We build unmanned helicopters to order for single customers, who first want to prove rotors, controls and slung loads on an electric machine. We need an uncovered, battery-electric test airframe with a main rotor and a tail rotor, in the 750 kg class.

1. Volume: about ten a year, each with small changes for its customer.
2. Mass: 750 kg at take-off, 400 kg empty with batteries as the goal, and 220 kg of payload on a soft sling. The slings end in a shackle with a 16 mm pin.
3. Drive: 180 kW peak from a battery of 710 V nominal, to suit our chargers.
4. Endurance: 8 minutes of hover at 750 kg, in air of up to 35 °C.
5. Safety: if the drive stops, both rotors must keep turning and stay under control. The crew must be able to cut the drive by radio and by hand, with the flight controls still powered.
6. Space: the turning rotors must fit a test pad 10 m long. With the main blades off, a few people push the machine through a door 2.3 m wide and 2.9 m high.
7. Landing: no lasting bend after touching down at 2 m/s. If it rocks back, the tail rotor must not be the first thing to hit the ground.
8. Service: batteries, motor and wearing drive parts must come out without cutting the structure.
9. Weather: it may stand outdoors in light rain between runs.
10. Cost: at most €180,000 each for materials, bought units and labour.
11. Making: we have a general machine and fabrication shop, with outside suppliers for castings, forgings, mouldings, extrusions, laminates, sheet work, heat treatment, printing, electronics and coatings.

The designer's answer:

**What hover asks for**

1. **Main rotor of 7.63 m.** At 750 kg the thrust is 7.36 kN. A disc of 45.7 m² needs 60 kW in theory, and about 85 kW at an assumed efficiency of 0.7. With the tail rotor and losses, the battery gives about 100 kW. Eight modules of 89 V and 27 Ah hold 19.2 kWh; 80 % of that lasts 9.2 minutes. A 6 m rotor would last 9.2 × 6 / 7.63 = 7.2 minutes, and miss the target. The two discs overlap by 120 mm in side view, so the length over both is 8.75 m.

2. **Two teetering blades.** Three hinged blades would need lag hinges and dampers. Two blades on one teeter pin need neither, and they come off for the door. At full aft teeter of 12° the main tip still passes about 0.2 m from the tail disc.

**From motor to two rotors**

3. **Belt first, bevel gears second.** The main rotor turns at 500 rpm and the motor at about 4,460. Pulleys of 145 and 290 mm give 2:1, and bevel gears of 13 and 58 teeth give 4.46:1. A second gear stage would need a larger oil-tight case; the belt is a stock item. The motor's 382 N m at 4,500 rpm make 180 kW. At the rotor, 2,100 N m rated make 110 kW, against 85 kW needed plus the tail's share.

4. **Freewheel in the upper pulley.** The tail shaft leaves from the same pinion, behind the freewheel. If the motor stops, both rotors stay geared together and run on.

5. **Gearbox hung from its lid.** The case is sand-cast A356, since its oil room would waste a large billet. A 12 mm deck of 6061 closes it and carries the lift to the truss. One dowel hole locates the deck; a slot at the other dowel takes up the spread in their distance. Five 10 mm dowels carry 3,200 N m into the output shaft: 3,200 / (5 × 0.062) = 10.3 kN each, or 131 MPa of shear.

**Holding the blades**

6. **Mast inside a fixed sleeve.** The 42CrMo4 mast is 50 mm thick. A ball bearing in the sleeve steadies it 500 mm below the teeter pin. Two fitted bolts with 13 mm shanks join it at each end: at peak torque 32 kN per shear plane, or 241 MPa.

7. **Blade root.** A blade of about 16 kg pulls with roughly 88 kN, grip included. A roller thrust bearing takes this, and a 17 mm bolt shank holds the spindle at 88,000 / (2 × 227) = 194 MPa. Three 13 mm shanks hold the blade at about 110 MPa.

8. **Extruded blades.** Carbon would be lighter, but needs moulds and a long lay-up for each blade. For twenty main blades a year an aluminium extrusion serves the cost aim. The 6061 spar has a bonded 6063 rear out to 1.8 m from the axis; beyond that, foam between 0.5 mm skins saves mass. A steel rod in the nose moves the centre of mass forward, against flutter.

9. **Controls.** Three electric actuators, each 2 kN rated and 3 kN peak, move a swashplate. An estimated 200 N m per blade at a 150 mm arm loads each link with 1.3 kN; collective shares both links over three rams, 0.9 kN each. Opposed link loads are harder: they act at 160 mm against push rods at 60 mm, so each newton asks 2 × 160 / (1.5 × 60) = 3.6 N of the worst ram. Its 3 kN peak therefore holds only 0.84 kN per link, less than the estimated 1.3 kN. That need is missed: before the rotors first turn under power, rams of at least 6 kN peak must take their place, since 1.33 × 3.56 = 4.7 kN, and a quarter more for the guess in it makes 5.9. At the same 75 mm/s each would draw 6,000 × 0.075 / 28 = 16 A before losses, and its socket carries 12. It has to be worked out whether a finer screw at half the speed still steers fast enough, or else how deck, supply, sockets and fuses take a larger and heavier ram. At the tail, full pitch needs an estimated 1,050 N, against 1,500 rated.

**A frame that stays open**

10. **Welded tube, not a shell.** A shell needs tooling and hides what the customer wants to inspect. Truss, pylon and boom are S355 tube, much of it 20 and 25 mm square: cheaper than alloy tube, and easy to change for one customer. Crush tubes are welded in where bolts cross the members.

11. **Tapered boom.** At peak torque the tail pushes with 3,200 / 4.315 = 742 N. At the boom's root this gives 2.4 kN m over longerons 240 mm apart: 5 kN each, or 46 MPa in 20 × 20 × 1.5. Stiffness therefore sets the boom's size. The rotor turns at 8.3 Hz and its blades pass at 16.7 Hz; the nearest airframe mode is estimated at 9.6 Hz.

12. **Hardened landing gear.** Energy stored before bending for good grows with the square of yield strength. 42CrMo4 at 36 HRC, near 1,000 MPa, stores about eight times as much as S355. The gear is hardened after welding. A tail skid touches at 5.8° of rocking back; the rotor would at 6.9°.

13. **Wheels for the floor only.** Four 240 mm wheels straddle the skids on two beams. Two screws release each beam before flight.

**Batteries, heat and wiring**

14. **Four modules in the nose, four in the bay.** The nose modules help to balance the boom. A service plug splits the string into two halves of 356 V. A stop button and a radio-operated relay lie in series in the contactors' coil circuit; a separate 26 V battery keeps the controls alive.

15. **One coolant loop.** It runs through radiator, inverter, motor and oil cooler. An estimated 8 kW in hover over 260 W/K leaves the coolant 31 K above the air.

**Making**

- Frame tubes: sawn to mitres, drilled in jigs, welded and painted. Mostly straight cuts keep fixtures simple at ten a year; the legs are notched, and tail guard and tail skid are bent.
- Gussets, flanges, deck and motor plate: laser-cut, then drilled or machined where fits matter.
- Gearbox shafts, spindles and pulleys: turned; bearing seats ground. Mast: turned from tube. Tail drive shaft: sawn from tube.
- Hubs, horns and straps: milled 7075; grips are turned first. Strap edges are milled because laser-cut edges could start cracks.
- Blades: extruded, bonded, then reamed as a set with grip and straps.
- Bought: motor, inverter, modules, gear sets, bearings, belt, actuators, pumps and electronics.

**Assembly and service**

1. Weld the frames; harden the gear; face the pylon's top so that the sleeve stands parallel to the mast.
2. Fit wheels, truss and floor.
3. Build the gearbox with mast and deck on the bench and lower it in; add motor and belt.
4. Fit actuators, pylon, sleeve and swashplate, then boom and tail gearbox.
5. Fit batteries, cooling and avionics; lay power cables, signal leads and hoses.
6. Fit both rotors and rig them; plug in the second stop button's adapter, and, once the stronger rams are in, run tied down.

For a new belt, the coupling's spacer drops out and the motor slides up 22 mm. For the large pulley, the boom is unbolted and taken off with its shaft; the pulley then moves aft and leaves downward.

**Check against the brief**

- Volume: met in method, though the extrusions need dies and are bought in minimum lots.
- Take-off mass: about 460 + 220 = 680 kg, within 750; to be weighed.
- Empty mass of 400 kg: missed by about 60 kg. The modules alone weigh 108 kg. Since the full payload still fits within 750 kg, would 460 kg empty do for you?
- Payload: 2.16 kN puts 16 MPa into the lug and about 150 MPa into the beam that carries it. Both are hardened with the gear and yield near 1,000 MPa, so even a jerk of six times the load leaves no bend; the lug's 18 mm eye takes the pin. Met for a soft sling only: a rigid load would bring airframe modes too near the rotor's frequencies.
- Drive: 712 V for the 710 V asked, met. The motor is rated for 180 kW peak, but this takes about 260 A from modules of 27 Ah, over nine times their one-hour current; to be tested.
- Endurance: 9.2 minutes calculated in air of 15 °C, and about 8.9 in the thinner air at 35 °C; to be tested, with coolant near 66 °C there.
- Running on and drive cut-off by radio: provided; to be tested. Cut-off by hand: still open. The stop button on the machine sits under the main rotor's disc, out of safe reach while the rotors turn. For tied-down runs a second button therefore joins the same coil circuit in series, through an adapter between the 28 V trunk's plug and its socket on the avionics box: it passes supply and CAN straight on, and leads the coil wire out to the button. The button comes with a 20 m cable, tied to the rear leg, pegged to the ground and led out sideways beyond both discs; the farthest blade tip passes 4.9 m from the mast. If the cable tears, the drive stops too. Adapter, second button and cable aren't in the model yet, and must be added before the first tied-down run. For free flight the adapter is taken out and the trunk plugged straight in, and the radio is the safe way to cut the drive.
- Control of the main rotor: missed for opposed link loads, of which the rams hold 0.84 kN per link against an estimated 1.3. The model still has the swashplate rams of 3 kN peak, not the stronger ones.
- Pad: 8.75 m of the 10 m, met. Door: 2.01 m wide and under 2.6 m high, for an opening of 2.3 by 2.9 m, met in size. The fronts of the skids rest on the floor, so one person must press the tail down while the others push.
- Landing at 2 m/s: to be drop-tested. Tail contact: met, with only 1.1° in hand.
- Service: met for batteries, belt, freewheel, gears and bearings, which are held without welds. To be tried for the motor, which leaves forward once the nose tray, two bay modules and the junction box are out.
- Rain: the avionics box has a gasket; the whole machine is to be tested.
- Cost: not costed, so the €180,000 isn't shown; materials, bought units and labour have to be added up before release. S355 tube, extruded blades and stock drive units serve it.

Weak spots: the modes need a ground shake test, and the swashplate rams fall short if the full 1.3 kN per link comes opposed, so the stronger ones must be fitted before the first powered turn, and these loads must be measured before free flight. There is no rotor brake, so the crew waits for the rotors to stop. Laser-cut edges need deburring by hand.

design.py (build123d, millimetres) builds the pieces and their assembly, and ends with product, the parts list, where each made piece names the folder of its shop programs. Part 1 of 6:

FILE: design.py
"""Unmanned helicopter of the 750 kg class: the uncovered, battery-electric test airframe on its handling wheels.

Airframe coordinates: x to port, y aft, z up, from the point under the mast at the height of the skid axes.
"""

import math
from collections import defaultdict
from contextlib import contextmanager
from typing import NamedTuple

from build123d import *


PORT, AFT, UP = Vector(1, 0, 0), Vector(0, 1, 0), Vector(0, 0, 1)
SIDES = (1, -1)
CLEAR = {3: 3.4, 4: 4.5, 5: 5.5, 6: 6.6, 8: 9, 10: 11, 12: 13.5}  # clearance holes, ISO 273
FITTED = 0.1  # play of a cap screw in a reamed hole
SHANK = {8: 9, 12: 13, 16: 17}  # reamed H7 for the shanks of fitted bolts, DIN 609
SEAT = 0.02  # m5 on a shaft under a roller bearing or a hub
BALL_SEAT = 0.01  # k5 under a ball bearing, and M7 round it
GRIP = 0.04  # P7 in an aluminium housing round a needle bearing
CUP_GRIP = 0.00075  # share of its diameter by which a steel cup is shrunk into aluminium; it is still tight 60 K warmer
SPIGOT_PLAY = 0.1
SHIM = 0.5  # picked from 0.2 to 0.8 at assembly, to set preload and backlash
CORD, GLAND_DEEP, GLAND_WIDE = 3, 2.3, 4  # O-rings and their grooves, ISO 3601
RUN = 0.04  # f7 on a shaft in a bush

# ---- Landing gear
SKID_X, SKID_D, SKID_KINK, SKID_END = 875, 50, -1235, 740
TIP_ANGLE, TIP_LENGTH = 30, 230
STATIONS = (-885, 385)  # front and rear legs, and the truss's feet over them
LEG_D, LEG_TOP_X = 45, 418
GEAR_Z, GEAR_HALF, GEAR_WIDE, GEAR_HIGH, GEAR_RAIL_X = 405, 470, 45, 40, 320
MOUNT_X, LUG_T, FOOT_HIGH, FOOT_WIDE = 380, 4, 36, 40
FOOT_SHIM = (GEAR_WIDE - FOOT_WIDE) / 2  # each pair is picked from 0.5 to 4 to fill its fork
GEAR_RAIL_WIDE, HOOK_Z, HOOK_T = 30, 360, 6  # the cargo lug's eye, under the mast
WHEEL_D, WHEEL_WIDE, WHEEL_HUB, WHEEL_OUT, AXLE_D, AXLE_Y, AXLE_Z = 240, 50, 60, 95, 20, 25, 12
BEAM_FROM, BEAM_TO, BEAM_WIDE, BEAM_HIGH, BEAM_WALL, BEAM_MITRE = -860, 360, 40, 70, 2, 58
PAD_HIGH, PACKER_T, AXLE_PLATE_T = 13, 6, 8
BEAM_Z = SKID_D / 2 + PAD_HIGH + BEAM_HIGH / 2
BEAM_BOLTS = (BEAM_FROM + 28, BEAM_TO - 28)

# ---- Centre truss; u runs aft and v up the leaning side, from the bottom rail
BAR, GUSSET_T = 25, 2
FLOOR_Z, FLOOR_HALF, LEAN, TOP_Z, WAIST_Z = 500, 335, 10, 1195, 905
TOP_V, WAIST_V = ((z - FLOOR_Z) / math.cos(math.radians(LEAN)) for z in (TOP_Z, WAIST_Z))
TOP_Y = 195  # top cross tubes, each side of the mast
FRONT_POST_U, REAR_POST_U = (-473, -TOP_Y), (365, 235)  # at the bottom and the top rail
REAR_POST_DEEP, STRUT_FOOT_Z = 45, 755  # the boom's lower struts bear on these posts there
WAIST_Y = FRONT_POST_U[0] + (FRONT_POST_U[1] - FRONT_POST_U[0]) * WAIST_V / TOP_V
NOSE_Y, NOSE_Z, NOSE_HALF, NOSE_HIGH, CHEEK_T = -815, 965, 210, 70, 4
NOSE_BOLTS = ((-845, 945), (-845, 985))  # y, z; the lower one takes the tray strut
SILL_Z, MOUNT_Z = FLOOR_Z + BAR / 2, FLOOR_Z - (BAR + FOOT_HIGH) / 2
DECK_Z, DECK_T, DECK_HALF, DECK_BOLT_X = TOP_Z + BAR / 2, 12, 205, 170
DECK_TOP = DECK_Z + DECK_T
SHELF_Z, SHELF_T, SHELF_TUBE_Y, SHELF_EAR_X, SHELF_BOLT_X = 1105, 3, -490, 145, 158
RACK_Z, RACK_T, RACK_X, RACK_Y = 897, 2, (218, 335), (350, 745)  # port shelf for the 28 V battery and the avionics

# ---- Pylon and fixed sleeve
PYLON_FOOT, PYLON_HEAD, PYLON_TOP, PYLON_PLATE, PYLON_PLATE_T = (200, TOP_Y), 55, 1612, 140, 8
PYLON_BASE, PYLON_STOCK = DECK_TOP + BAR, 2  # the top is faced by that much after welding
FLANGE_Z, FLANGE_T, FLANGE_HIGH, FLANGE_SCREWS, FLANGE_HOLE = PYLON_TOP + PYLON_PLATE_T, 16, 40, 59, 9  # the flange floats 1.5 each way until it is screwed down
SLEEVE_D, SLEEVE_TOP, GUIDE_D, GUIDE_TOP, COLLAR_SEAT, COLLAR_HIGH = 84, 1895, 60, 2052, 64, 20
SLEEVE_FOOT, SLEEVE_BORE, SLEEVE_SCREWS = 82, 56, (60, 180, 300)  # the mast bends inside the bore; angles of the set screws
STEADY, STEADY_Z = (50, 72, 12), 1875  # bearing 61910 in the sleeve's top, as near the rotor as the swashplate lets it

# ---- Tail boom
BOOM_ROOT, BOOM_END, BOOM_BAR = 1100, 4040, 20
BOOM_POSTS = ((1735, 1970), (2685, 2875))  # two pairs, each with a window between them
BOOM_FRAMES = [rear for _, rear in BOOM_POSTS]  # the ties and the shaft's hangers
BOOM_TOP, BOOM_BOTTOM = (1060, 1145), (793, 955)  # height of the longerons at root and end
BOOM_HALF = (120, 70)  # the boom tapers in plan too
BOOM_FLANGE_T, BOOM_END_T, HANGER_T, HANGER_BOLTS, ROOT_OFFSET = 8, 6, 3, 76, 38  # the second struts meet the flange that far from its corners
CORNER_BOLTS = ((19, -14), (-14, 19))  # outward from a longeron's axis, which lies between them
BOOM_BOLTS = [(side * (BOOM_HALF[0] + x), z + up * out) for side in SIDES for z, up in ((BOOM_BOTTOM[0], -1), (BOOM_TOP[0], 1)) for x, out in CORNER_BOLTS]
GUARD_D, GUARD_WALL, GUARD_R, GUARD_LOW, GUARD_Y = 20, 1, 60, (3450, 425), (BOOM_FRAMES[1], 4000)
SPAR_D, SPAR_Y, SPAR_Z, SPAR_END, SPAR_PLATE_T = 34, 3995, (965, 1137), 375, 3
TAIL_SKID_D, TAIL_SKID_WALL, TAIL_SKID_R, TAIL_SKID_X, TAIL_SKID_KNEE, TAIL_SKID_FOOT = 25, 1.5, 100, 74, 625, (-62, 4105, 345)

# ---- Main drive
SHAFT_Z, MOTOR_Z = 1030, 680
MAIN_GEARS = dict(module=5, pinion=13, wheel=58, face=44, shift=0.4)
CASE_FLOOR, CASE_R, CASE_WALL, CASE_FLANGE, CASE_DRAFT = 955, 164, 6, (181, 14), 1.5
CASE_PAD, CASE_RIB, CASE_SCREWS = 180, 174, 172.5  # rear pad, front rib and screw circle, from the mast
RING_BACK, RING_WEB, RING_SPIGOT, RING_SCREWS = SHAFT_Z + 51, 12, 90, 62
RING_DOWEL = (10, 24, 5)  # diameter, length, count; between the screws, they carry the rotor's torque in shear
RING_DOWEL_DEEP = RING_DOWEL[1] + 0.5  # from the flange's free face to the flat floor in the gear
LOWER_CONE, UPPER_CONE = 1000, 1168  # shoulders of the output shaft
CAP_SPIGOT, LOWER_CAP_SCREWS, UPPER_CAP_SCREWS = 104, 62, 71.5
UPPER_CAP_ANGLES = [a + b for a in (60, 180, 300) for b in (-18, 18)]
DOWEL_ANGLES, BREATHER_AT = (0, 180), (-118, 0)
DOWEL_HOLE, DOWEL_SLOT = 8.02, (10, 8.05)  # in the deck: the hole locates it, and the slot, which points at the hole, keeps it from turning
PICKUP_Z, PICKUP_GAP, GLASS_Z = 1062, 1, 1010
SUMP_R, DRAIN_ANGLE, SUCTION_ANGLE, OIL_FEED_ANGLE = 120, 270, 210, 180  # two ports in the case's floor, and one through the deck
MESH_JET, JET_TOP, JET_BORES = (125, 113), 1032, (8, 3.5, 28)  # radius and angle: under the ring's teeth, just before they meet the pinion's; bore, nozzle and its length
QUILL_D, QUILL_RIM, QUILL_FLANGE, QUILL_SCREWS, PINION_D, PINION_CONES = 104, 142, 12, 62, 40, (149, 249)
QUILL_FEED, QUILL_DRAIN = (217, 10, 9), (42, 10, 94.5)  # on top: y, thread and its depth; under the cups: radius, diameter and length
PLATE_Y, PLATE_T, PLATE_BOLT_X = CASE_PAD + QUILL_FLANGE, 12, 110
MOTOR_D, MOTOR_LONG, MOTOR_SCREWS, MOTOR_SNOUT, MOTOR_SLOT = 250, 210, 95, 100, (-10, 22)  # down to tighten the belt, up to change it
RAIL_X, RAIL_Z, RAIL_HIGH, RAIL_SCREWS = 92, (590, 1075), 50, (605, 755, 910, 1060)  # the motor plate's stiffeners
JACK_Z, JACK_BAR, JACK_SCREWS = 770, (30, 25), 26
BELT_Y, PULLEY_WIDE, PULLEY_D, FREEWHEEL_D, FREEWHEEL_LONG = 267, 112, (145, 290), 90, 90
PULLEY_LIP, PULLEY_CLIP = 3, (93.5, 3)  # the freewheel lies between this shoulder and a circlip DIN 472: its groove and thickness
FREEWHEEL_Y = BELT_Y + PULLEY_LIP
RIBS, RIB_PITCH, GROOVE_WIDE, GROOVE_DEEP, GROOVE_ANGLE = 10, 10.3, 8.9, 9, 38  # 3V grooves, ISO 5290
FLOOR_TUBES = (NOSE_Y, -450, -80, PLATE_Y - BAR / 2)
MAST_D, MAST_TUBE, MAST_FROM, MAST_TO = 50, (50.8, 8), 1095, 2260
MAST_BOLTS = ((1118, 0), (1146, 90), (2170, 0), (2215, 90))  # height and angle: two in the output shaft, two in the head
TAIL_SHAFT_D, COUPLING_LONG, COUPLING_Y, COUPLING_BOLT = 25, 115, (374, 3910), 12  # the cross bolt counts from the sleeve's end

# ---- Swashplate and controls
SWASH_Z, BALL_D, BALL_WIDE, SWASH_BEARING = 1985, 80, 44, (100, 125, 13)
ROD_R, ROD_ANGLES, ROD_DROP, SKIRT_R = 60, (0, 120, 240), 34, 50
ROD_SLOT = (54, 24)  # in the pylon's top: the push rods sway 5 at full cyclic
RETAINER_SCREWS, KEEPER_SCREWS, RING_HIGH, LOBE_R, KEEPER_T = 45.5, 68, 20, 82, 3
RING_MID = RING_HIGH / 2 - SWASH_BEARING[2]
RAM_EYE_Z, ACTUATOR_FEET = 1450, [(r, side * 29) for r in (22, 62) for side in SIDES]
SCISSOR, SCISSOR_T, LUG_WIDE, FORK_WIDE = 70, 12, 25, 39.8
PIVOT_BUSH, PIVOT_FLANGE, LINER = (6, 8, 6), (12, 1), (83, 10)  # bore, outside, length; diameter, thickness; the ball's liners: outside, height
STAY_ANGLE, STAY_PIVOT, STAY_BALL = 180, 56, 76
DRIVER_Z, DRIVER_PIVOT, DRIVER_BALL = 2059, 46, 108
SCISSOR_STUD = 10  # the scissors bend their rod ends: these have a bore of 6 on a heavy shank with a pitch of 1
SPACER = 4  # between a rod end's ball and its lug
LOCK_INSERT = (8, 12, 10)  # bore, outer thread with a pitch of 1.25, length
ROD_ENDS = {8: dict(ball=15.88, wide=12, land=10.5, eye=24, thick=9, long=42, thread=25), 6: dict(ball=12.7, wide=9, land=9, eye=20, thick=6.75, long=36, thread=22)}  # ISO 12240-4
ROD_END_OUT = {8: 28, 6: 24}  # from the ball to the face of the link that it is screwed into


# ---- Rotors; distances along the span count from the rotor's axis
class Rotor(NamedTuple):
    radius: float
    chord: float
    thick: float  # over the flat lands of the blade
    skin: float
    spar: tuple  # width and height of the spar's cell
    lands: tuple  # where the flat lands begin and end, as shares of the chord
    cell: tuple  # corners of the rear cell, as shares of the chord
    hub: float  # end face of the hub
    washer: float
    bush: tuple  # in the horn: bore, outside, length
    recess: float
    thrust: tuple  # thrust bearing: bore, outside, height
    collar: tuple  # on the spindle: diameter, length
    outer_bush: tuple
    reach: float  # end of the spindle
    bore: float  # of the spindle
    socket: tuple  # in the hub: where the spindle begins, the size and place of its cross bolt, and the hub's thickness there
    flange: tuple  # of the grip: diameter, thickness
    barrel: float
    neck: float
    screws: tuple  # count, radius, size
    tang: tuple
    tang_bolts: tuple  # size, places along the span, and across it
    root: float
    blade_bolts: tuple  # size, places
    strap: tuple  # width, thickness, and width at the outer end
    arm: float  # of the horn
    post: float  # foot of the post on the horn's tip
    link: int  # size of the rod ends
    pickup: float  # where the pitch link meets the horn
    doublers: tuple = ()  # where each of those ends that are bonded on each face of the root

    @property
    def seat(self):
        return self.hub + self.washer + self.bush[2]

    @property
    def stack(self):
        """Over the blade's root, and the grip's tang."""
        return self.thick + 2 * DOUBLER_T * len(self.doublers)


# The main rotor has no lag hinges: spindle, tang and straps are deep enough to keep the blades' first mode in the plane at 1.2 times a turn.
MAIN = Rotor(3815, 200, 23, 1.5, (40, 16.2), (0.195, 0.375), (0.458, 0.8), 125, 2, (60, 65, 20), 3, (60, 85, 17), (82, 12), (50, 55, 20), 235, 40, (63, 16, 95, 88), (129, 12), 97, 97,
             (10, 56.5, 8), (248, 335), (12, (268, 316), (-32, 32)), 345, (12, (380, 460, 540)), (124, 8, 44), 150, 36, 8, 55, (900, 780, 680))
TAIL = Rotor(620, 100, 12, 1.6, (22, 8.2), (0.195, 0.425), (0.415, 0.74), 64, 1.5, (20, 23, 15), 2, (20, 40, 14), (32, 7), (15, 17, 15), 128, 0, (33, 8, 48, 40), (68, 6), 47, 36,
             (6, 28.5, 5), (136, 181), (8, (150, 169), (0,)), 183, (8, (201, 223, 245)), (30, 5, 21), 55, 21, 6, 43)
PITCH_AXIS, TIP_CAP = 0.29, 8
DOUBLER_T, DOUBLER_WIDE, DOUBLER_POINT, ROOT_BUSH = 2, 72, (90, 16), 16  # the point: length, and width at its end
WEIGHT_D, WEIGHT_AT, WEIGHT_HEAD, WEIGHT_TAP, WEIGHT_SHORT = 14, 18, (22, 6), 22, 130  # the nose weight ends that far inside the tip
SLUG_LONG, SLUGS, TAIL_WEIGHT = 20, 3, (21, 6)  # the tail blade's ring: diameter, thickness
WEIGHT_X, WEIGHT_END = PITCH_AXIS * MAIN.chord - WEIGHT_AT, MAIN.radius - TIP_CAP - WEIGHT_SHORT
BLADE_JOINT, TONGUE, GLUE_LINE = -32, 8.5, 0.1  # between the main blade's spar and its trailing section
TRAILING_END, SKIN_T, SKIN_LAP = 1800, 0.5, 60  # from there outward the main blade's rear is foam between two skins
ROTOR_ANGLE, TEETER_Z, UNDERSLING, PRECONE, TEETER = 40, 2375, 55, 2, 12
TEETER_PIN, TEETER_RACE, TEETER_SEAT, TEETER_LONG, TEETER_WASHER = 25, 29, 38, 30, 1.5  # needle bearing NKI 25/30, and the washer inside it
HUB_WINDOW, HUB_TOP, HUB_LAND, HUB_TAPER, HUB_END, HEAD_FROM, HEAD_D, STOP_D, STOP_Z = 71, 33, 72, 60, 84, 2140, 62, 70, (2263, 2295)
HUB_WIDE, HEAD_FLATS = HUB_WINDOW + 2 * TEETER_LONG, HUB_WINDOW - 2 * TEETER_WASHER - 0.1
TAIL_AT, TAIL_LEAN, TAIL_TEETER = Vector(-330, 4315, SHAFT_Z), 33, 10
TAIL_GEARS = dict(module=3, pinion=18, wheel=25, face=14, shift=0)
TAIL_CASE, TAIL_SPIGOT, TAIL_SCREWS, GEAR_BACK, GEAR_BORE = 56, 82, 48.5, 48, 22
TAIL_QUILL = TAIL_AT.Y - BOOM_END - BOOM_END_T  # from the gears' apex to the outer end of a quill
TAIL_SHOULDER = TAIL_QUILL - 8
TRUNNION_D, TRUNNION_FLATS, TRUNNION_LONG = 50, 40, 32
TAIL_LINK, SPIDER_BAR, GUIDE_PINS, PITCH_ROD_D, COVER_T, COVER_BOSS, COVER_SCREWS = 90, 16, 16, 10, 8, 24, 28
PITCH_BEARING, PITCH_BEARING_X, RAM_SPIGOT, RAM_BOLT = (8, 22, 11), 15, (10, 40, 58), 50  # bearing 30/8; the ram's spigot: diameter, from, to

# ---- Batteries, cooling and avionics
MODULE, MODULE_FEET, MODULE_LUG, TERMINALS = (110, 260, 245), (38, 140), 8, (36, 100)
NOSE_MODULES, MODULE_PITCH, TRAY_T, TRAY_HALF, TRAY_SIDE = 4, 141, 2, 375, 305
TRAY_Y = (STATIONS[0] - 2 * MODULE_FEET[1], STATIONS[0])
TRAY_Z, NOSE_MODULE_Y = SILL_Z + BAR, STATIONS[0] - MODULE_FEET[1]
NOSE_MODULE_X = [(k - (NOSE_MODULES - 1) / 2) * MODULE_PITCH for k in range(NOSE_MODULES)]
TRAY_BOLTS = [x + side * MODULE_FEET[0] for x in NOSE_MODULE_X for side in SIDES]
STRUT_X, STRUT_Z, STRUT_D, STRUT_LUG_T, STRAP_WIDE = 350, 567, 22, 5, 28
FLOOR_T, FLOOR_PLATE = 3, 300
CROSS_MODULES = (153, -700)  # two lie across the front of the bay, with a cross tube under each row of their feet
BAY_MODULES = [(side * 205, -270, 0) for side in SIDES] + [(side * CROSS_MODULES[0], CROSS_MODULES[1], 90) for side in SIDES]  # x, y, angle
MODULE_TUBES, MODULE_BOLTS = [CROSS_MODULES[1] + side * MODULE_FEET[0] for side in SIDES], [side * (CROSS_MODULES[0] + end * MODULE_FEET[1]) for side in SIDES for end in SIDES]
FLOOR_BOLTS = [(side * 60, y) for side in SIDES for y in FLOOR_TUBES[:3]]
PUMPS, PUMP_Z, PUMP_FEET = ((200, -510), (200, 128)), 602, (35, 32)
JUNCTION_Y, JUNCTION_FEET, ALTIMETER_Y, ALTIMETER_FEET = -275, (80, 100), -570, 35
COOLER, COOLER_AT, COOLER_FEET, WHIP_AT = (150, 130, 70), (-205, -530), (60, 50), (-215, 140)  # oil cooler and radio antenna
RADIATOR_Y, RADIATOR_Z, FRAME_HIGH, FRAME_T, RADIATOR_SCREWS = -1038, 954, 252, 3, (96, 114)
FRAME_HALF = NOSE_HALF + CHEEK_T + FRAME_T
INVERTER, INVERTER_Y, INVERTER_FEET, TANK_Y, TANK_Z = (260, 250, 138), -440, (105, 95), -500, 1130
BATTERY_AT, BATTERY_FEET = (275, 445), (35, 45)
BOX, BOX_T, BOX_X, BOX_Y = (200, 270, 74), 2.5, 222, 635  # long, high, deep
RIM_T, RIM_OUT, GASKET_T, GASKET_GAP = 6, 12, 2, 1.6  # the gasket is squeezed by a fifth
STAY_HIGH, STAY_OUT, STAY_T, BAND_Z, BAND_WIDE = 52, 14, 3, 1018, 25  # the box's stay: above its middle, and behind its back; the strap round it
COMPUTER, JUNCTION, BATTERY, TANK, RADIATOR_CORE, FAN_D = (130, 76, 45), (190, 230, 150), (100, 130, 135), (92, 152), (270, 200, 80), 250
FAN_GAP, FAN_DEEP, FAN_HUB = 26, 40, 96  # the cowl between core and wheel, the wheel's ring, and its hub
BOX_FEET, ISOLATOR = (75, (14, 36)), (10, 10)  # along the box, and out from its back; diameter, height
POWER_SOCKETS, KEY_AT, STOP_AT = [(-73, 42), (-27, 42)], (18, 42), (70, 44)  # in the top: along the box, and out from its back
BACK_SEATS = [(36 * k, high) for k in range(-2, 3) for high in (80, 116)]  # in the back: along the box, and up from its middle
SOCKETS, COAX_SOCKETS = BACK_SEATS[:8], BACK_SEATS[8:]
BOARD, BOARD_AT, BOARD_HOLES, STANDOFF = (170, 90, 2), 15, (80, 40), 8
BOARD_POSTS, FUSE_PEG = ((-8, 32), (0, -31)), (-31, -3)  # behind the terminals; under the battery's fuse holder
OUTLETS, OUTLET_Y, INLETS, COMPUTER_OUTLET = [17 * k - 58 for k in range(8)], 38, ((0, -3), (-52, -3)), (0, -38)  # on the board
COMPUTER_AT, COMPUTER_FEET, DIODE, DIODE_AT, DIODE_FEET = (15, -85), (55, 28), (30, 66, 18), (-74, -88), 25


# ---- Geometry

def sin(angle):
    return math.sin(math.radians(angle))


def cos(angle):
    return math.cos(math.radians(angle))


def tan(angle):
    return math.tan(math.radians(angle))


def polar(radius, angle, z=0):
    return Vector(radius * cos(angle), radius * sin(angle), z)


def circle_of(count, radius, z=0, first=0):
    return [polar(radius, first + 360 * k / count, z) for k in range(count)]


def corners(x, y, z=0):
    return [Vector(a * x, b * y, z) for a in SIDES for b in SIDES]


def both_sides(half):
    """The closed outline of which half is the right side."""
    return [*half, *[(-x, y) for x, y in reversed(half)]]


def frame(origin, z=UP, x=None):
    return Location(Plane(Vector(origin), x_dir=x, z_dir=z))


def point(place, *p):
    return (place * Pos(Vector(*p))).position


def way(place, *v):
    return point(place, *v) - place.position


def across(v, side=-1):
    return Vector(side * v.X, v.Y, v.Z)


def sided(place, side):
    """A port place, or its starboard twin, for a piece that is symmetric about its own XY plane."""
    return place if side > 0 else frame(across(place.position), -across(way(place, UP)), across(way(place, PORT)))


def wall(normal, at):
    return Plane(normal * at, z_dir=normal)


# ---- Sawn tubes

class Tube(NamedTuple):
    """A length of stock along its own X, with the saw's angles at each end and its place in the airframe."""
    section: dict
    length: float
    start: dict
    end: dict
    place: Location

    def face(self, toward):
        normal = max((way(self.place, 0, *n) for n in ((1, 0), (-1, 0), (0, 1), (0, -1))), key=toward.dot)
        size = self.section["w" if abs(normal.dot(way(self.place, AFT))) > 0.5 else "h"]
        return Plane(self.place.position + normal * size / 2, z_dir=normal)


def box(w, h, thick):
    return dict(type="box", w=w, h=h, wall=thick, r=1.5 * thick)


def pipe(d, thick):
    return dict(type="tube", d=d, wall=thick)


def flat_bar(w, h):
    return dict(type="rect", w=w, h=h, r=0)


def tube(section, a, b, start=None, end=None, flat=None):
    """The member on the line from a to b, cut to the faces start and end. flat: the way of the section's h."""
    a, b = Vector(a), Vector(b)
    along = (b - a).normalized()
    a, b = (p + along * ((f.origin - p).dot(f.z_dir) / along.dot(f.z_dir)) if f else p for p, f in ((a, start), (b, end)))
    flat = flat or (along.cross(start.z_dir) if start else UP)
    plane = Plane(a, x_dir=along, z_dir=flat - along * flat.dot(along))
    cuts = [{word: -math.degrees(math.atan(f.z_dir.dot(v) / f.z_dir.dot(along))) if f else 0 for word, v in (("mitre", plane.y_dir), ("bevel", plane.z_dir))} for f in (start, end)]
    return Tube(section, (b - a).length, *cuts, Location(plane))


SQUARE, HEAVY, ROUND, STRUT = box(BAR, BAR, 1.5), box(BAR, BAR, 2), pipe(BAR, 1.2), pipe(22, 1.2)
LONGERON, LIGHT, ROOT_STRUT = box(BOOM_BAR, BOOM_BAR, 1.5), box(BOOM_BAR, BOOM_BAR, 1), pipe(BAR, 1.5)
LACING, LONG_LACING, PLAN_LACING = pipe(10, 1), pipe(10, 1.5), pipe(18, 1)

KINK = Vector(SKID_X, SKID_KINK, 0)
KINK_JOINT = Plane(KINK, z_dir=(0, cos(TIP_ANGLE / 2), -sin(TIP_ANGLE / 2)))
SKID_TUBE = tube(pipe(SKID_D, 1.5), KINK, (SKID_X, SKID_END, 0), KINK_JOINT, flat=PORT)
SKID_TIP = tube(pipe(SKID_D, 1.5), KINK, KINK + Vector(0, -cos(TIP_ANGLE), sin(TIP_ANGLE)) * TIP_LENGTH, KINK_JOINT, flat=PORT)
LEG = tube(pipe(LEG_D, 4), (SKID_X, 0, 0), (LEG_TOP_X, 0, GEAR_Z - GEAR_HIGH / 2), end=wall(UP, GEAR_Z - GEAR_HIGH / 2), flat=AFT)
GEAR_CROSS_TUBE = tube(box(GEAR_WIDE, GEAR_HIGH, 3), (-GEAR_HALF, 0, GEAR_Z), (GEAR_HALF, 0, GEAR_Z))
GEAR_RAIL = tube(box(GEAR_HIGH, GEAR_RAIL_WIDE, 1.5), (GEAR_RAIL_X, STATIONS[0] + GEAR_WIDE / 2, GEAR_Z), (GEAR_RAIL_X, STATIONS[1] - GEAR_WIDE / 2, GEAR_Z), flat=PORT)
HOOK_BEAM = tube(GEAR_RAIL.section, *[(side * (GEAR_RAIL_WIDE / 2 - GEAR_RAIL_X), 0, GEAR_Z) for side in SIDES], flat=AFT)
BEAM_PAD = tube(flat_bar(20, PAD_HIGH), (0, -20, (SKID_D + PAD_HIGH) / 2), (0, 20, (SKID_D + PAD_HIGH) / 2))
WHEEL_BEAM = tube(box(BEAM_HIGH, BEAM_WIDE, BEAM_WALL), (0, BEAM_FROM, BEAM_Z), (0, BEAM_TO, BEAM_Z),
                  *[Plane((0, y, BEAM_Z - BEAM_HIGH / 2), z_dir=(0, side * cos(BEAM_MITRE), -sin(BEAM_MITRE))) for y, side in ((BEAM_FROM, 1), (BEAM_TO, -1))], flat=PORT)

SIDE = frame((FLOOR_HALF, 0, FLOOR_Z), Vector(cos(LEAN), 0, sin(LEAN)), AFT)  # inner face of the port truss
INNER_FACES = (Plane(sided(SIDE, -1)), Plane(SIDE))


def side_tube(section, a, b, start=None, end=None):
    return tube(section, point(SIDE, *a, BAR / 2), point(SIDE, *b, BAR / 2), start, end, way(SIDE, UP))


def cross_tube(section, y, z):
    return tube(section, (-1, y, z), (1, y, z), *INNER_FACES, flat=AFT)


BOTTOM_RAIL = side_tube(HEAVY, (-925, 0), (410, 0))
TOP_RAIL = side_tube(SQUARE, (-222, TOP_V), (264, TOP_V))
RAILS = (BOTTOM_RAIL.face(UP), TOP_RAIL.face(-UP))
FRONT_POST = side_tube(SQUARE, (FRONT_POST_U[0], 0), (FRONT_POST_U[1], TOP_V), *RAILS)
REAR_POST = side_tube(box(REAR_POST_DEEP, BAR, 2), (REAR_POST_U[0], 0), (REAR_POST_U[1], TOP_V), *RAILS)
FRONT_BRACE = side_tube(ROUND, (-865, 0), (WAIST_Y, WAIST_V), RAILS[0], FRONT_POST.face(-AFT))
LONG_DIAGONAL = side_tube(SQUARE, (305, 0), (-165, TOP_V), *RAILS)
SHORT_DIAGONAL = side_tube(ROUND, (-330, 365), (243, 98), FRONT_POST.face(AFT), LONG_DIAGONAL.face(-AFT))
STRUT_FOOT_V = (STRUT_FOOT_Z - FLOOR_Z) / cos(LEAN)
POST_BRACE = side_tube(ROUND, (317, STRUT_FOOT_V), (82, 335), REAR_POST.face(-AFT), LONG_DIAGONAL.face(AFT))  # hands the strut's thrust on to the long diagonal
END_CROSS_TUBE = cross_tube(box(BAR, 40, 3), 0, FLOOR_Z)  # the gear squeezes the truss's feet together as it springs
FLOOR_CROSS_TUBE = cross_tube(SQUARE, 0, FLOOR_Z)
WAIST_CROSS_TUBE = cross_tube(SQUARE, WAIST_Y, WAIST_Z)
TOP_CROSS_TUBE = cross_tube(SQUARE, 0, TOP_Z)
FOOT = tube(box(FOOT_HIGH, FOOT_WIDE, 3), (MOUNT_X - 90, 0, MOUNT_Z), (MOUNT_X + 30, 0, MOUNT_Z), flat=AFT)
FRONT_DIAGONAL = tube(STRUT, (225, WAIST_Y, WAIST_Z + BAR / 2), (30, -TOP_Y, TOP_Z - BAR / 2), wall(UP, WAIST_Z + BAR / 2), wall(UP, TOP_Z - BAR / 2))
NOSE_BEAM = tube(box(BAR, NOSE_HIGH, 1.5), (-NOSE_HALF, NOSE_Y, NOSE_Z), (NOSE_HALF, NOSE_Y, NOSE_Z))
BRACE_X = NOSE_HALF - BAR / 2
UPPER_NOSE_BRACE = tube(SQUARE, (BRACE_X, NOSE_Y + BAR / 2, NOSE_Z + 19), (BRACE_X, -TOP_Y - BAR / 2, TOP_Z), NOSE_BEAM.face(AFT), wall(AFT, -TOP_Y - BAR / 2), PORT)
LOWER_NOSE_BRACE = tube(ROUND, (BRACE_X, NOSE_Y + BAR / 2, NOSE_Z - 19), (BRACE_X, WAIST_Y - BAR / 2, WAIST_Z), NOSE_BEAM.face(AFT), WAIST_CROSS_TUBE.face(-AFT), PORT)
NOSE_PROP = tube(ROUND, (300, NOSE_Y, SILL_Z), (40, NOSE_Y, NOSE_Z - NOSE_HIGH / 2), wall(UP, SILL_Z), NOSE_BEAM.face(-UP), AFT)
SHELF_TUBE = tube(LIGHT, (BAR - NOSE_HALF, SHELF_TUBE_Y, SHELF_Z - BOOM_BAR / 2), (NOSE_HALF - BAR, SHELF_TUBE_Y, SHELF_Z - BOOM_BAR / 2))


def behind_post(z):
    """The middle of the port rear post's back at that height."""
    back, along = REAR_POST.face(AFT), way(REAR_POST.place, PORT)
    return back.origin + along * ((z - back.origin.Z) / along.Z)


RACK_ARM = tube(SQUARE, behind_post(RACK_Z - BAR / 2), (behind_post(RACK_Z - BAR / 2).X, RACK_Y[1], RACK_Z - BAR / 2), REAR_POST.face(AFT), flat=UP)
ROOT_Y = BOOM_ROOT - 2 * BOOM_FLANGE_T
ROOT_FACES = (wall(AFT, TOP_Y + BAR / 2), wall(AFT, ROOT_Y))
UPPER_ROOT_STRUT = tube(pipe(BAR, 2), (175, TOP_Y + BAR / 2, TOP_Z), (BOOM_HALF[0], ROOT_Y, BOOM_TOP[0]), *ROOT_FACES)
SIDE_ROOT_STRUT = tube(STRUT, (200, TOP_Y + BAR / 2, TOP_Z), (BOOM_HALF[0], ROOT_Y, BOOM_BOTTOM[0] + ROOT_OFFSET), *ROOT_FACES)
PORT_ROOT_STRUT, STARBOARD_ROOT_STRUT = (tube(ROOT_STRUT, across(behind_post(STRUT_FOOT_Z), side), (side * BOOM_HALF[0], ROOT_Y, BOOM_BOTTOM[0]), Plane(sided(Location(REAR_POST.face(AFT)), side)), ROOT_FACES[1]) for side in SIDES)
BOTTOM_ROOT_DIAGONAL = tube(STRUT, behind_post(STRUT_FOOT_Z - 34), (ROOT_OFFSET - BOOM_HALF[0], ROOT_Y, BOOM_BOTTOM[0]), REAR_POST.face(AFT), ROOT_FACES[1])

PYLON_CROSS_TUBE = tube(SQUARE, (-PYLON_FOOT[0] - 18, 0, DECK_TOP + BAR / 2), (PYLON_FOOT[0] + 18, 0, DECK_TOP + BAR / 2))
PYLON_RAIL = tube(SQUARE, (PYLON_FOOT[0], BAR / 2 - TOP_Y, DECK_TOP + BAR / 2), (PYLON_FOOT[0], TOP_Y - BAR / 2, DECK_TOP + BAR / 2), flat=PORT)
PYLON_LEG = tube(pipe(BAR, 1.5), (*PYLON_FOOT, PYLON_BASE), (PYLON_HEAD, PYLON_HEAD, PYLON_TOP), wall(UP, PYLON_BASE), wall(UP, PYLON_TOP))


def boom_at(line, y):
    """A size that runs straight from the boom's root to its end."""
    return line[0] + (line[1] - line[0]) * (y - BOOM_ROOT) / (BOOM_END - BOOM_ROOT)


def boom_point(line, y):
    """On the axis of a port longeron."""
    return Vector(boom_at(BOOM_HALF, y), y, boom_at(line, y))


BOOM_OUT = Vector(BOOM_END - BOOM_ROOT, BOOM_HALF[0] - BOOM_HALF[1], 0).normalized()  # square to the port side
BOOM_FACES = (wall(AFT, BOOM_ROOT), wall(AFT, BOOM_END))


def longeron(line):
    return tube(LONGERON, boom_point(line, BOOM_ROOT), boom_point(line, BOOM_END), *BOOM_FACES, BOOM_OUT)


def turned_over(member, side):
    """A port member's place, or its starboard twin's, where the two ends are cut parallel."""
    place = member.place
    return place if side > 0 else frame(across(point(place, member.length, 0, 0)), -across(way(place, UP)), -across(way(place, PORT)))


def boom_post(y):
    return tube(LIGHT, boom_point(BOOM_BOTTOM, y), boom_point(BOOM_TOP, y), longeron(BOOM_BOTTOM).face(UP), longeron(BOOM_TOP).face(-UP), BOOM_OUT)


def boom_tie(line, y):
    inner = longeron(line).face(-PORT)
    return tube(LIGHT, boom_point(line, y), across(boom_point(line, y)), inner, Plane(sided(Location(inner), -1)), longeron(line).face(UP).z_dir)


BAYS = list(zip((BOOM_ROOT, *BOOM_FRAMES), (*[front for front, _ in BOOM_POSTS], BOOM_END)))


def lacing(bay, rising):
    """One of a side bay's two crossed diagonals; they pass side by side and are welded there, which halves the length that can buckle."""
    ends = [boom_point(line, y) + UP * off + BOOM_OUT * rising * LACING["d"] / 2 for y, (line, off) in zip(BAYS[bay], ((BOOM_BOTTOM, 22), (BOOM_TOP, -22))[::rising])]
    flange, end_plate = (Plane((p.X - side * LACING["d"] / 2, y, 0), z_dir=UP.cross(BOOM_OUT)) for p, y, side in zip(ends, BAYS[bay], SIDES))
    return tube(LACING if bay < 2 else LONG_LACING, *ends, boom_post(BAYS[bay][0]).face(AFT) if bay else flange, boom_post(BAYS[bay][1]).face(-AFT) if bay < 2 else end_plate, BOOM_OUT)


def plan_lacing(bay, line):
    hand, stations = (-1) ** (bay + (line is BOOM_TOP)), (BOOM_ROOT, *BOOM_FRAMES, GUARD_Y[1] if line is BOOM_BOTTOM else BOOM_END)[bay:bay + 2]
    front = boom_tie(line, stations[0]).face(AFT) if bay else BOOM_FACES[0]
    rear = boom_tie(line, stations[1]).face(-AFT) if stations[1] < BOOM_END else BOOM_FACES[1]
    return tube(PLAN_LACING, *[across(boom_point(line, y) - PORT * (BOOM_BAR + PLAN_LACING["d"] + 1) / 2, side * hand) for side, y in zip(SIDES, stations)], front, rear)


TOP_LONGERON, BOTTOM_LONGERON = longeron(BOOM_TOP), longeron(BOOM_BOTTOM)
FIRST_BOOM_POST, SECOND_BOOM_POST, THIRD_BOOM_POST, FOURTH_BOOM_POST = (boom_post(y) for pair in BOOM_POSTS for y in pair)
ANTENNA_TIE, REAR_TOP_TIE = (boom_tie(BOOM_TOP, y) for y in BOOM_FRAMES)
FRONT_BOTTOM_TIE, REAR_BOTTOM_TIE, END_TIE = (boom_tie(BOOM_BOTTOM, y) for y in (*BOOM_FRAMES, GUARD_Y[1]))
FRONT_RISING_LACING, MIDDLE_RISING_LACING, REAR_RISING_LACING = (lacing(bay, 1) for bay in range(3))
FRONT_FALLING_LACING, MIDDLE_FALLING_LACING, REAR_FALLING_LACING = (lacing(bay, -1) for bay in range(3))
FRONT_TOP_LACING, MIDDLE_TOP_LACING, REAR_TOP_LACING = (plan_lacing(bay, BOOM_TOP) for bay in range(3))
FRONT_BOTTOM_LACING, MIDDLE_BOTTOM_LACING, REAR_BOTTOM_LACING = (plan_lacing(bay, BOOM_BOTTOM) for bay in range(3))
BOOM_SKIN = frame((boom_at(BOOM_HALF, SPAR_Y), SPAR_Y, 0), BOOM_OUT, UP.cross(BOOM_OUT)) * Pos(0, 0, BOOM_BAR / 2)  # the port side's outer face, at the spars
STABILISER_SPAR = tube(pipe(SPAR_D, 1), (0, SPAR_Y, 0), (SPAR_END, SPAR_Y, 0), Plane(BOOM_SKIN).offset(SPAR_PLATE_T))
BOOM_DOWN = END_TIE.face(-UP).z_dir
GUARD_ENDS = [Vector(0, y, boom_at(BOOM_BOTTOM, y)) + BOOM_DOWN * BOOM_BAR / 2 for y in GUARD_Y]
GUARD_PATH = [GUARD_ENDS[0], GUARD_ENDS[0] + BOOM_DOWN * 62, Vector(0, *GUARD_LOW), GUARD_ENDS[1] + BOOM_DOWN * 62, GUARD_ENDS[1]]
TAIL_SKID_PATH = [*[Vector(TAIL_SKID_X, BOOM_END + BOOM_END_T + TAIL_SKID_D / 2, z) for z in (BOOM_TOP[1], TAIL_SKID_KNEE)], Vector(TAIL_SKID_FOOT)]

TRAY_FRONT_BAR = tube(SQUARE, (-TRAY_HALF, TRAY_Y[0], TRAY_Z - BAR / 2), (TRAY_HALF, TRAY_Y[0], TRAY_Z - BAR / 2))
TRAY_REAR_BAR = tube(SQUARE, (-TRAY_SIDE - BAR / 2, TRAY_Y[1], TRAY_Z - BAR / 2), (TRAY_SIDE + BAR / 2, TRAY_Y[1], TRAY_Z - BAR / 2))
TRAY_SIDE_BAR = tube(SQUARE, (TRAY_SIDE, TRAY_Y[0] + BAR / 2, TRAY_Z - BAR / 2), (TRAY_SIDE, TRAY_Y[1] - BAR / 2, TRAY_Z - BAR / 2), flat=PORT)
MOTOR_RAIL = tube(flat_bar(16, RAIL_HIGH), *[(RAIL_X, PLATE_Y + PLATE_T + RAIL_HIGH / 2, z) for z in RAIL_Z], flat=AFT)
JACK_Y = PLATE_Y + PLATE_T + JACK_BAR[0] / 2
JACK_BLOCK = tube(flat_bar(*JACK_BAR), *[(side * (JACK_SCREWS + 14), JACK_Y, JACK_Z) for side in SIDES])
SHAFT_BOLTS = ((Vector(0, COUPLING_Y[0] + COUPLING_LONG - COUPLING_BOLT, SHAFT_Z), PORT), (Vector(0, COUPLING_Y[1] + COUPLING_BOLT, SHAFT_Z), -UP))
TAIL_DRIVE_SHAFT = tube(pipe(TAIL_SHAFT_D, 3), (0, COUPLING_Y[0] + COUPLING_LONG - 33, SHAFT_Z), (0, COUPLING_Y[1] + 33, SHAFT_Z))

# Where a bolt goes through a tube, a crush tube is welded in to take its pull
CRUSH_STOCK = {6: pipe(10, 1.5), 8: pipe(12, 1.5), 10: pipe(16, 2.5)}
CRUSH_HOLE = {size: section["d"] + 0.2 for size, section in CRUSH_STOCK.items()}
CRUSH_TUBES = {"Crush tube M6": (6, BAR), "Crush tube M8": (8, BAR), "Crush tube M10": (10, BAR), "Short crush tube": (6, BOOM_BAR), "Long crush tube": (10, FOOT_WIDE)}
CRUSH_TUBE_M6, CRUSH_TUBE_M8, CRUSH_TUBE_M10, SHORT_CRUSH_TUBE, LONG_CRUSH_TUBE = (tube(CRUSH_STOCK[size], -PORT * long / 2, PORT * long / 2) for size, long in CRUSH_TUBES.values())
DECK_BOLTS = [side * DECK_BOLT_X for side in SIDES]
BOLTED = {  # the member, and its rows of bolts: crush tube, axis, and places from the member's middle
    "Front cross tube": (END_CROSS_TUBE, ("Crush tube M6", UP, TRAY_BOLTS)),
    "Floor cross tube": (FLOOR_CROSS_TUBE, ("Crush tube M6", UP, sorted({x for x, _ in FLOOR_BOLTS}))),
    "Module cross tube": (FLOOR_CROSS_TUBE, ("Crush tube M6", UP, MODULE_BOLTS)),
    "Motor cross tube": (FLOOR_CROSS_TUBE, ("Crush tube M8", AFT, [side * PLATE_BOLT_X for side in SIDES])),
    "Top front tube": (TOP_CROSS_TUBE, ("Crush tube M10", UP, DECK_BOLTS), ("Crush tube M6", AFT, [side * SHELF_EAR_X for side in SIDES])),
    "Top rear tube": (TOP_CROSS_TUBE, ("Crush tube M10", UP, DECK_BOLTS)),
    "Truss foot": (FOOT, ("Long crush tube", AFT, [MOUNT_X - FOOT.place.position.X - FOOT.length / 2])),
    "Shelf tube": (SHELF_TUBE, ("Short crush tube", UP, [side * SHELF_BOLT_X for side in SIDES])),
    "Pylon cross tube": (PYLON_CROSS_TUBE, ("Crush tube M10", UP, DECK_BOLTS)),
    "Antenna tie": (ANTENNA_TIE, ("Short crush tube", way(ANTENNA_TIE.place, UP), [0])),
    "Tray front bar": (TRAY_FRONT_BAR, ("Crush tube M6", UP, TRAY_BOLTS)),
    "Tray rear bar": (TRAY_REAR_BAR, ("Crush tube M6", UP, TRAY_BOLTS)),
}

# ---- Places of the rotors and their links
ROTOR = Rot(0, 0, ROTOR_ANGLE)
HUB = Pos(0, 0, TEETER_Z) * ROTOR
TAIL_HUB = frame(TAIL_AT, PORT, Vector(0, -sin(TAIL_LEAN), cos(TAIL_LEAN)))
GRIPS = [HUB * Rot(0, 0, a) * frame((0, 0, -UNDERSLING), Vector(cos(PRECONE), 0, sin(PRECONE)), -AFT) for a in (0, 180)]  # Z along the span, X to the leading edge
TAIL_GRIPS = [TAIL_HUB * Rot(0, 0, a) * frame((0, 0, 0), PORT, -AFT) for a in (0, 180)]
HORN_BALL = point(GRIPS[0], MAIN.arm, 0, MAIN.pickup)
LINK_R, LINK_ANGLE = math.hypot(HORN_BALL.X, HORN_BALL.Y), math.degrees(math.atan2(HORN_BALL.Y, HORN_BALL.X))
PITCH_LINK, ARM_TIP = HORN_BALL.Z - SWASH_Z - RING_MID, LINK_R - SPACER - ROD_ENDS[8]["wide"] / 2
PUSH_ROD = SWASH_Z - ROD_DROP - RAM_EYE_Z
SPIDER_R, SPIDER_ANGLE = math.hypot(TAIL.pickup, TAIL.arm), -math.degrees(math.atan2(TAIL.arm, TAIL.pickup))
SPIDER_X = TAIL_AT.X - TAIL_LINK
STRUT_ENDS = (Vector(STRUT_X, TRAY_Y[0], STRUT_Z), Vector(FRAME_HALF + SPACER + ROD_ENDS[8]["wide"] / 2, *NOSE_BOLTS[0]))

TOE = (SKID_KINK - SKID_D / 2 * tan(TIP_ANGLE / 2), -SKID_D / 2)
NOSE_DOWN = math.degrees(math.asin(WHEEL_D / 2 / math.hypot(AXLE_Y - TOE[0], AXLE_Z - TOE[1])) - math.atan2(AXLE_Z - TOE[1], AXLE_Y - TOE[0]))
POSE = Pos(0, 0, -TOE[0] * sin(NOSE_DOWN) - TOE[1] * cos(NOSE_DOWN)) * Rot(NOSE_DOWN, 0, 0)


# ---- Features that many pieces share

ON, UNDER = (Align.CENTER, Align.CENTER, Align.MIN), (Align.CENTER, Align.CENTER, Align.MAX)


def holes(d, depth, points, out=UP):
    """Holes that enter at the points, from the side that out points to."""
    with Locations(*[frame(p, out) for p in points]):
        Cylinder(d / 2, depth, align=UNDER, mode=Mode.SUBTRACT)


def through(d, points, axis=UP, reach=200):
    holes(d, 2 * reach, [Vector(p) + axis * reach for p in points], axis)


def profile(start, outside, inside=(), edge=0.5):
    """Half section of a round piece from z = start. A row (d, z) runs to z, and (d, d, z) tapers; outer edges get a lead-in."""
    runs = []
    for rows in (outside, inside or [(0, outside[-1][-1])]):
        levels = [start, *[row[-1] for row in rows]]
        runs.append([Vector(d / 2, z) for row, low in zip(rows, levels) for d, z in ((row[0], low), row[-2:])])
    loop = runs[0] + runs[1][::-1]
    loop = [p for p, q in zip(loop, loop[1:] + loop[:1]) if (p - q).length > 1e-6]
    points = []
    for a, b, c in zip(loop[-1:] + loop, loop, loop[1:] + loop[:1]):
        into, out = b - a, c - b
        broken = edge and b.X > 0 and min(into.length, out.length) > 2.8 * edge and into.normalized().cross(out.normalized()).Z > 0.99
        points += [b - into.normalized() * edge, b + out.normalized() * edge] if broken else [b]
    with BuildSketch(Plane.XZ) as half:
        Polygon(*[(p.X, p.Y) for p in points], align=None)
    return half.sketch

def turned(start, outside, inside=(), edge=0.5):
    with BuildPart() as piece:
        revolve(profile(start, outside, inside, edge), Axis.Z)
    return piece.part


def outline(points, radius):
    with BuildSketch() as shape:
        Polygon(*(points if sum(a[0] * b[1] - a[1] * b[0] for a, b in zip(points, [*points[1:], points[0]])) > 0 else points[::-1]), align=None)
        if radius:
            fillet(shape.vertices(), radius)
    return shape.sketch


def spots(d, points, mode=Mode.SUBTRACT):
    with Locations(*[tuple(p)[:2] for p in points]):
        Circle(d / 2, mode=mode)


def plate(sketch, thick):
    """A flat piece, centred on its own XY plane."""
    with BuildPart() as piece:
        extrude(sketch, thick / 2, both=True)
    return piece.part


def stock(section, at):
    with BuildSketch(Plane.YZ.offset(at)) as shape:
        if section["type"] == "tube":
            Circle(section["d"] / 2)
            Circle(section["d"] / 2 - section["wall"], mode=Mode.SUBTRACT)
        elif section["type"] == "box":
            RectangleRounded(section["w"], section["h"], section["r"])
            RectangleRounded(section["w"] - 2 * section["wall"], section["h"] - 2 * section["wall"], section["r"] - section["wall"], mode=Mode.SUBTRACT)
        else:
            Rectangle(section["w"], section["h"])
    return shape.sketch


def sawn(member, *drilled):
    """The member with its mitres; drilled: (diameter, axis, points) in the airframe's coordinates."""
    own, spare = member.place.inverse(), 80
    with BuildPart() as piece:
        extrude(stock(member.section, -spare), member.length + 2 * spare)
        for x, cut, keep in ((0, member.start, Keep.TOP), (member.length, member.end, Keep.BOTTOM)):
            split(bisect_by=Plane((x, 0, 0), z_dir=(1, -tan(cut["mitre"]), -tan(cut["bevel"]))), keep=keep)
        for d, axis, points in drilled:
            through(d, [point(own, p) for p in points], way(own, axis), DECK_TOP + BAR + 10)
    return piece.part


def bolted(piece):
    """The member, drilled for its crush tubes."""
    member, *rows = BOLTED[piece]
    return sawn(member, *[(CRUSH_HOLE[CRUSH_TUBES[crush][0]], axis, [point(member.place, member.length / 2 + x, 0, 0) for x in places]) for crush, axis, places in rows])


class Fold(NamedTuple):
    """A square bend up from the flat. Its radius begins at that distance from the origin, toward the flange."""
    toward: Vector
    at: float
    radius: float
    thick: float

    @property
    def k(self):
        return 0.38 if self.radius <= self.thick else 0.43

    @property
    def allowance(self):
        return math.pi / 2 * (self.radius + self.k * self.thick)

    def flat(self, height):
        """Where a point of the flange, that high above the underside, lies in the blank."""
        return self.at + self.allowance + height - self.radius - self.thick


def folded(blank, folds):
    thick, middle = folds[0].thick, blank
    with BuildPart() as piece:
        for fold in folds:
            start, end = Plane(fold.toward * fold.at, z_dir=fold.toward), Plane(fold.toward * (fold.at + fold.allowance), z_dir=fold.toward)
            hinge = Axis(start.origin + UP * (thick + fold.radius), fold.toward.cross(UP))
            flange = extrude(split(blank, end, Keep.TOP, mode=Mode.PRIVATE), thick, dir=UP, mode=Mode.PRIVATE).translate(-fold.toward * fold.allowance)
            revolve([f for f in flange.faces() if abs((f.center() - start.origin).dot(fold.toward)) < 1e-6], hinge, 90)
            add(flange.rotate(hinge, 90))
            middle = split(middle, start, Keep.BOTTOM, mode=Mode.PRIVATE)
        extrude(middle, thick, dir=UP)
    return piece.part


def keyway(width, length, floor, z):
    """A DIN 6885 A seat in a shaft along Z, open toward X."""
    with BuildSketch(Plane((floor, 0, z), x_dir=UP, z_dir=PORT)) as seat:
        SlotOverall(length, width)
    extrude(seat.sketch, width, mode=Mode.SUBTRACT)


def gland(d, bore, z):
    """Rows of a spigot with an O-ring's groove at z."""
    return [(d, z - GLAND_WIDE / 2), (bore - 2 * GLAND_DEEP, z + GLAND_WIDE / 2)]


def lead_in(d, mouth, out):
    with Locations(frame(mouth, out)):
        Cone(d / 2, d / 2 + 1, 1, align=UNDER, mode=Mode.SUBTRACT)


def shim(outside, bore, screw, screws):
    with BuildSketch() as ring:
        Circle(outside / 2)
        spots(bore + 0.4, [(0, 0)])
        spots(CLEAR[screw], screws)
    return plate(ring.sketch, SHIM)


def flats(width, z, length):
    """Two flats, facing Y, from z upward."""
    with Locations(*[(0, side * (width / 2 + 50), z) for side in SIDES]):
        Box(200, 100, length, align=ON, mode=Mode.SUBTRACT)


# ---- Landing gear

def make_skid_tube():
    return sawn(SKID_TUBE)


def make_skid_tip():
    return sawn(SKID_TIP)


def make_leg():
    with BuildPart() as leg:
        add(sawn(LEG))
        through(SKID_D, [(0, 0, 0)])  # notched to the skid
    return leg.part


def make_gear_cross_tube():
    return sawn(GEAR_CROSS_TUBE)


def make_gear_rail():
    return sawn(GEAR_RAIL)


def make_hook_beam():
    return sawn(HOOK_BEAM)


def make_cargo_lug():
    """Straddles the hook beam; its eye takes the 16 mm pin of a shackle."""
    under, over = GEAR_Z - GEAR_HIGH / 2 - HOOK_Z, GEAR_Z + GEAR_HIGH / 2 - HOOK_Z
    with BuildSketch() as lug:
        add(outline(both_sides([(14, -20), (28, under), (24, over)]), 4))
        with Locations((0, under)):
            Rectangle(GEAR_RAIL_WIDE + 0.4, 2 * GEAR_HIGH, align=(Align.CENTER, Align.MIN), mode=Mode.SUBTRACT)
        spots(18, [(0, 0)])
    return plate(lug.sketch, HOOK_T)


def make_gear_lug():
    """Holds a foot of the truss, and runs down over the cross tube as a cheek that carries the leg's bending past its butt weld."""
    with BuildSketch() as lug:
        add(outline([(-35, -76), (-35, -38), (-20, 16), (20, 16), (35, -38), (92, -108), (72, -132), (6, -76)], 8))
        spots(10.5, [(0, 0)])
    return plate(lug.sketch, LUG_T)


def make_foot_shim():
    with BuildSketch() as ring:
        Circle(13)
        spots(10.5, [(0, 0)])
    return plate(ring.sketch, FOOT_SHIM)


def make_beam_pad():
    return sawn(BEAM_PAD, (8, UP, [(0, 0, 0)]))


def make_wheel_beam():
    return sawn(WHEEL_BEAM, (CLEAR[8], UP, [(0, y, 0) for y in BEAM_BOLTS]))


def make_axle_packer():
    return plate(outline(both_sides([(48, -28), (48, 28)]), 5), PACKER_T)


def make_axle_plate():
    with BuildSketch() as hanger:
        add(outline(both_sides([(22, -24), (40, 35), (40, BEAM_Z - AXLE_Z + 20)]), 8))
        spots(AXLE_D + 0.3, [(0, 0)])
    return plate(hanger.sketch, AXLE_PLATE_T)


def make_stub_axle():
    """z counts from the skid's axis; the groove takes a circlip DIN 471."""
    hub, journal = WHEEL_OUT + WHEEL_HUB / 2, AXLE_D - 0.1
    return turned(BEAM_WIDE / 2 + PACKER_T, [(AXLE_D, BEAM_WIDE / 2 + PACKER_T + AXLE_PLATE_T), (28, hub - WHEEL_HUB - 0.2), (journal, hub + 0.2), (19, hub + 1.5), (journal, hub + 6)])


# ---- Centre truss

def make_bottom_rail():
    return sawn(BOTTOM_RAIL)


def make_top_rail():
    return sawn(TOP_RAIL)


def make_front_post():
    return sawn(FRONT_POST)


def make_rear_post():
    return sawn(REAR_POST)


def make_front_brace():
    return sawn(FRONT_BRACE)


def make_long_diagonal():
    return sawn(LONG_DIAGONAL)


def make_short_diagonal():
    return sawn(SHORT_DIAGONAL)


def make_post_brace():
    return sawn(POST_BRACE)


def make_toe_gusset():
    return plate(outline([(-895, -7), (-755, -7), (-772, 74)], 5), GUSSET_T)


def make_post_gusset():
    return plate(outline([(-560, -7), (-375, -7), (-436, 64), (-462, 64)], 5), GUSSET_T)


def make_heel_gusset():
    return plate(outline([(225, -7), (402, -7), (356, 88), (240, 88)], 5), GUSSET_T)


def make_waist_gusset():
    return plate(outline([(-420, 330), (-350, 328), (-205, 305), (-250, 460), (-252, 545), (-268, 545), (-335, 400)], 5), GUSSET_T)


def make_shoulder_gusset():
    return plate(outline([(-205, 712), (-90, 712), (-85, 586), (-250, 586)], 5), GUSSET_T)


def make_rear_gusset():
    return plate(outline([(160, 712), (242, 712), (269, 560), (250, 560)], 5), GUSSET_T)


def make_diagonal_gusset():
    with BuildSketch() as web:
        add(outline([(-110, 258), (25, 428), (112, 298), (30, 192)], 6))
        with Locations((22, 305)):
            SlotOverall(78, 50, rotation=70, mode=Mode.SUBTRACT)
    return plate(web.sketch, GUSSET_T)


def make_prop_gusset():
    return plate(outline([(215, FLOOR_Z - 6), (328, FLOOR_Z - 6), (312, 600), (250, 608), (232, 590)], 5), GUSSET_T)


def make_crush_tube_m6():
    return sawn(CRUSH_TUBE_M6)


def make_crush_tube_m8():
    return sawn(CRUSH_TUBE_M8)


def make_crush_tube_m10():
    return sawn(CRUSH_TUBE_M10)


def make_short_crush_tube():
    return sawn(SHORT_CRUSH_TUBE)


def make_long_crush_tube():
    return sawn(LONG_CRUSH_TUBE)


def make_front_cross_tube():
    return bolted("Front cross tube")


def make_rear_cross_tube():
    return sawn(END_CROSS_TUBE)


def make_floor_cross_tube():
    return bolted("Floor cross tube")


def make_module_cross_tube():
    return bolted("Module cross tube")


def make_motor_cross_tube():
    return bolted("Motor cross tube")


def make_waist_cross_tube():
    return sawn(WAIST_CROSS_TUBE)


def make_top_front_tube():
    return bolted("Top front tube")


def make_top_rear_tube():
    return bolted("Top rear tube")


def make_truss_foot():
    return bolted("Truss foot")


def make_front_diagonal():
    return sawn(FRONT_DIAGONAL)


def make_nose_beam():
    return sawn(NOSE_BEAM)


def make_upper_nose_brace():
    return sawn(UPPER_NOSE_BRACE)


def make_lower_nose_brace():
    return sawn(LOWER_NOSE_BRACE)


def make_nose_prop():
    return sawn(NOSE_PROP)


def make_nose_cheek():
    with BuildSketch() as cheek:
        add(outline([(-862, 926), (-725, 926), (-725, 1020), (-862, 1003)], 8))
        spots(CLEAR[8], NOSE_BOLTS)
    return plate(cheek.sketch, CHEEK_T)


def make_shelf_tube():
    return bolted("Shelf tube")


def make_rack_arm():
    return sawn(RACK_ARM)


def make_rack_plate():
    """The rim of the avionics box passes its narrow end."""
    (inner, outer), (front, rear), waist, narrow = RACK_X, RACK_Y, BATTERY_AT[1] + BATTERY[1] / 2 + 6, BOX_X + BOX[2] - 2
    with BuildSketch() as rack:
        add(outline([(inner, front), (outer, front), (outer, waist), (narrow, waist), (narrow, rear), (inner, rear)], 8))
        spots(CLEAR[5], [Vector(BATTERY_AT) + p for p in corners(*BATTERY_FEET)] + [(BOX_X + deep, BOX_Y + along) for along, deep in BOX_BOLTS])
    return plate(rack.sketch, RACK_T)


def make_upper_root_strut():
    return sawn(UPPER_ROOT_STRUT)


def make_side_root_strut():
    return sawn(SIDE_ROOT_STRUT)


def make_port_root_strut():
    return sawn(PORT_ROOT_STRUT)


def make_starboard_root_strut():
    return sawn(STARBOARD_ROOT_STRUT)


def make_bottom_root_diagonal():
    return sawn(BOTTOM_ROOT_DIAGONAL)


# ---- Pylon

def make_pylon_cross_tube():
    return bolted("Pylon cross tube")


def make_pylon_rail():
    return sawn(PYLON_RAIL)


def make_pylon_leg():
    return sawn(PYLON_LEG)


def make_pylon_web():
    """y runs up the slope from the legs' feet."""
    with BuildSketch() as web:
        add(outline(both_sides([(208, 4), (69, 380)]), 4))
        add(outline(both_sides([(28, 275), (52, 338)]), 10), mode=Mode.SUBTRACT)
        add(outline(both_sides([(76, 122), (86, 165), (56, 214)]), 12), mode=Mode.SUBTRACT)
        for side in SIDES:
            add(outline([(side * x, y) for x, y in ((16, 24), (128, 24), (152, 68), (136, 96), (16, 96))], 10), mode=Mode.SUBTRACT)
            spots(18, [(side * 76, 232)])
            spots(10, [(side * 128, 128)])
    return plate(web.sketch, GUSSET_T)


def make_pylon_tie():
    return plate(outline(both_sides([(91, 312), (79, 346)]), 4), GUSSET_T)


def make_pylon_gusset():
    return plate(outline([(199, -4), (138, -4), (176, 58)], 3), GUSSET_T)
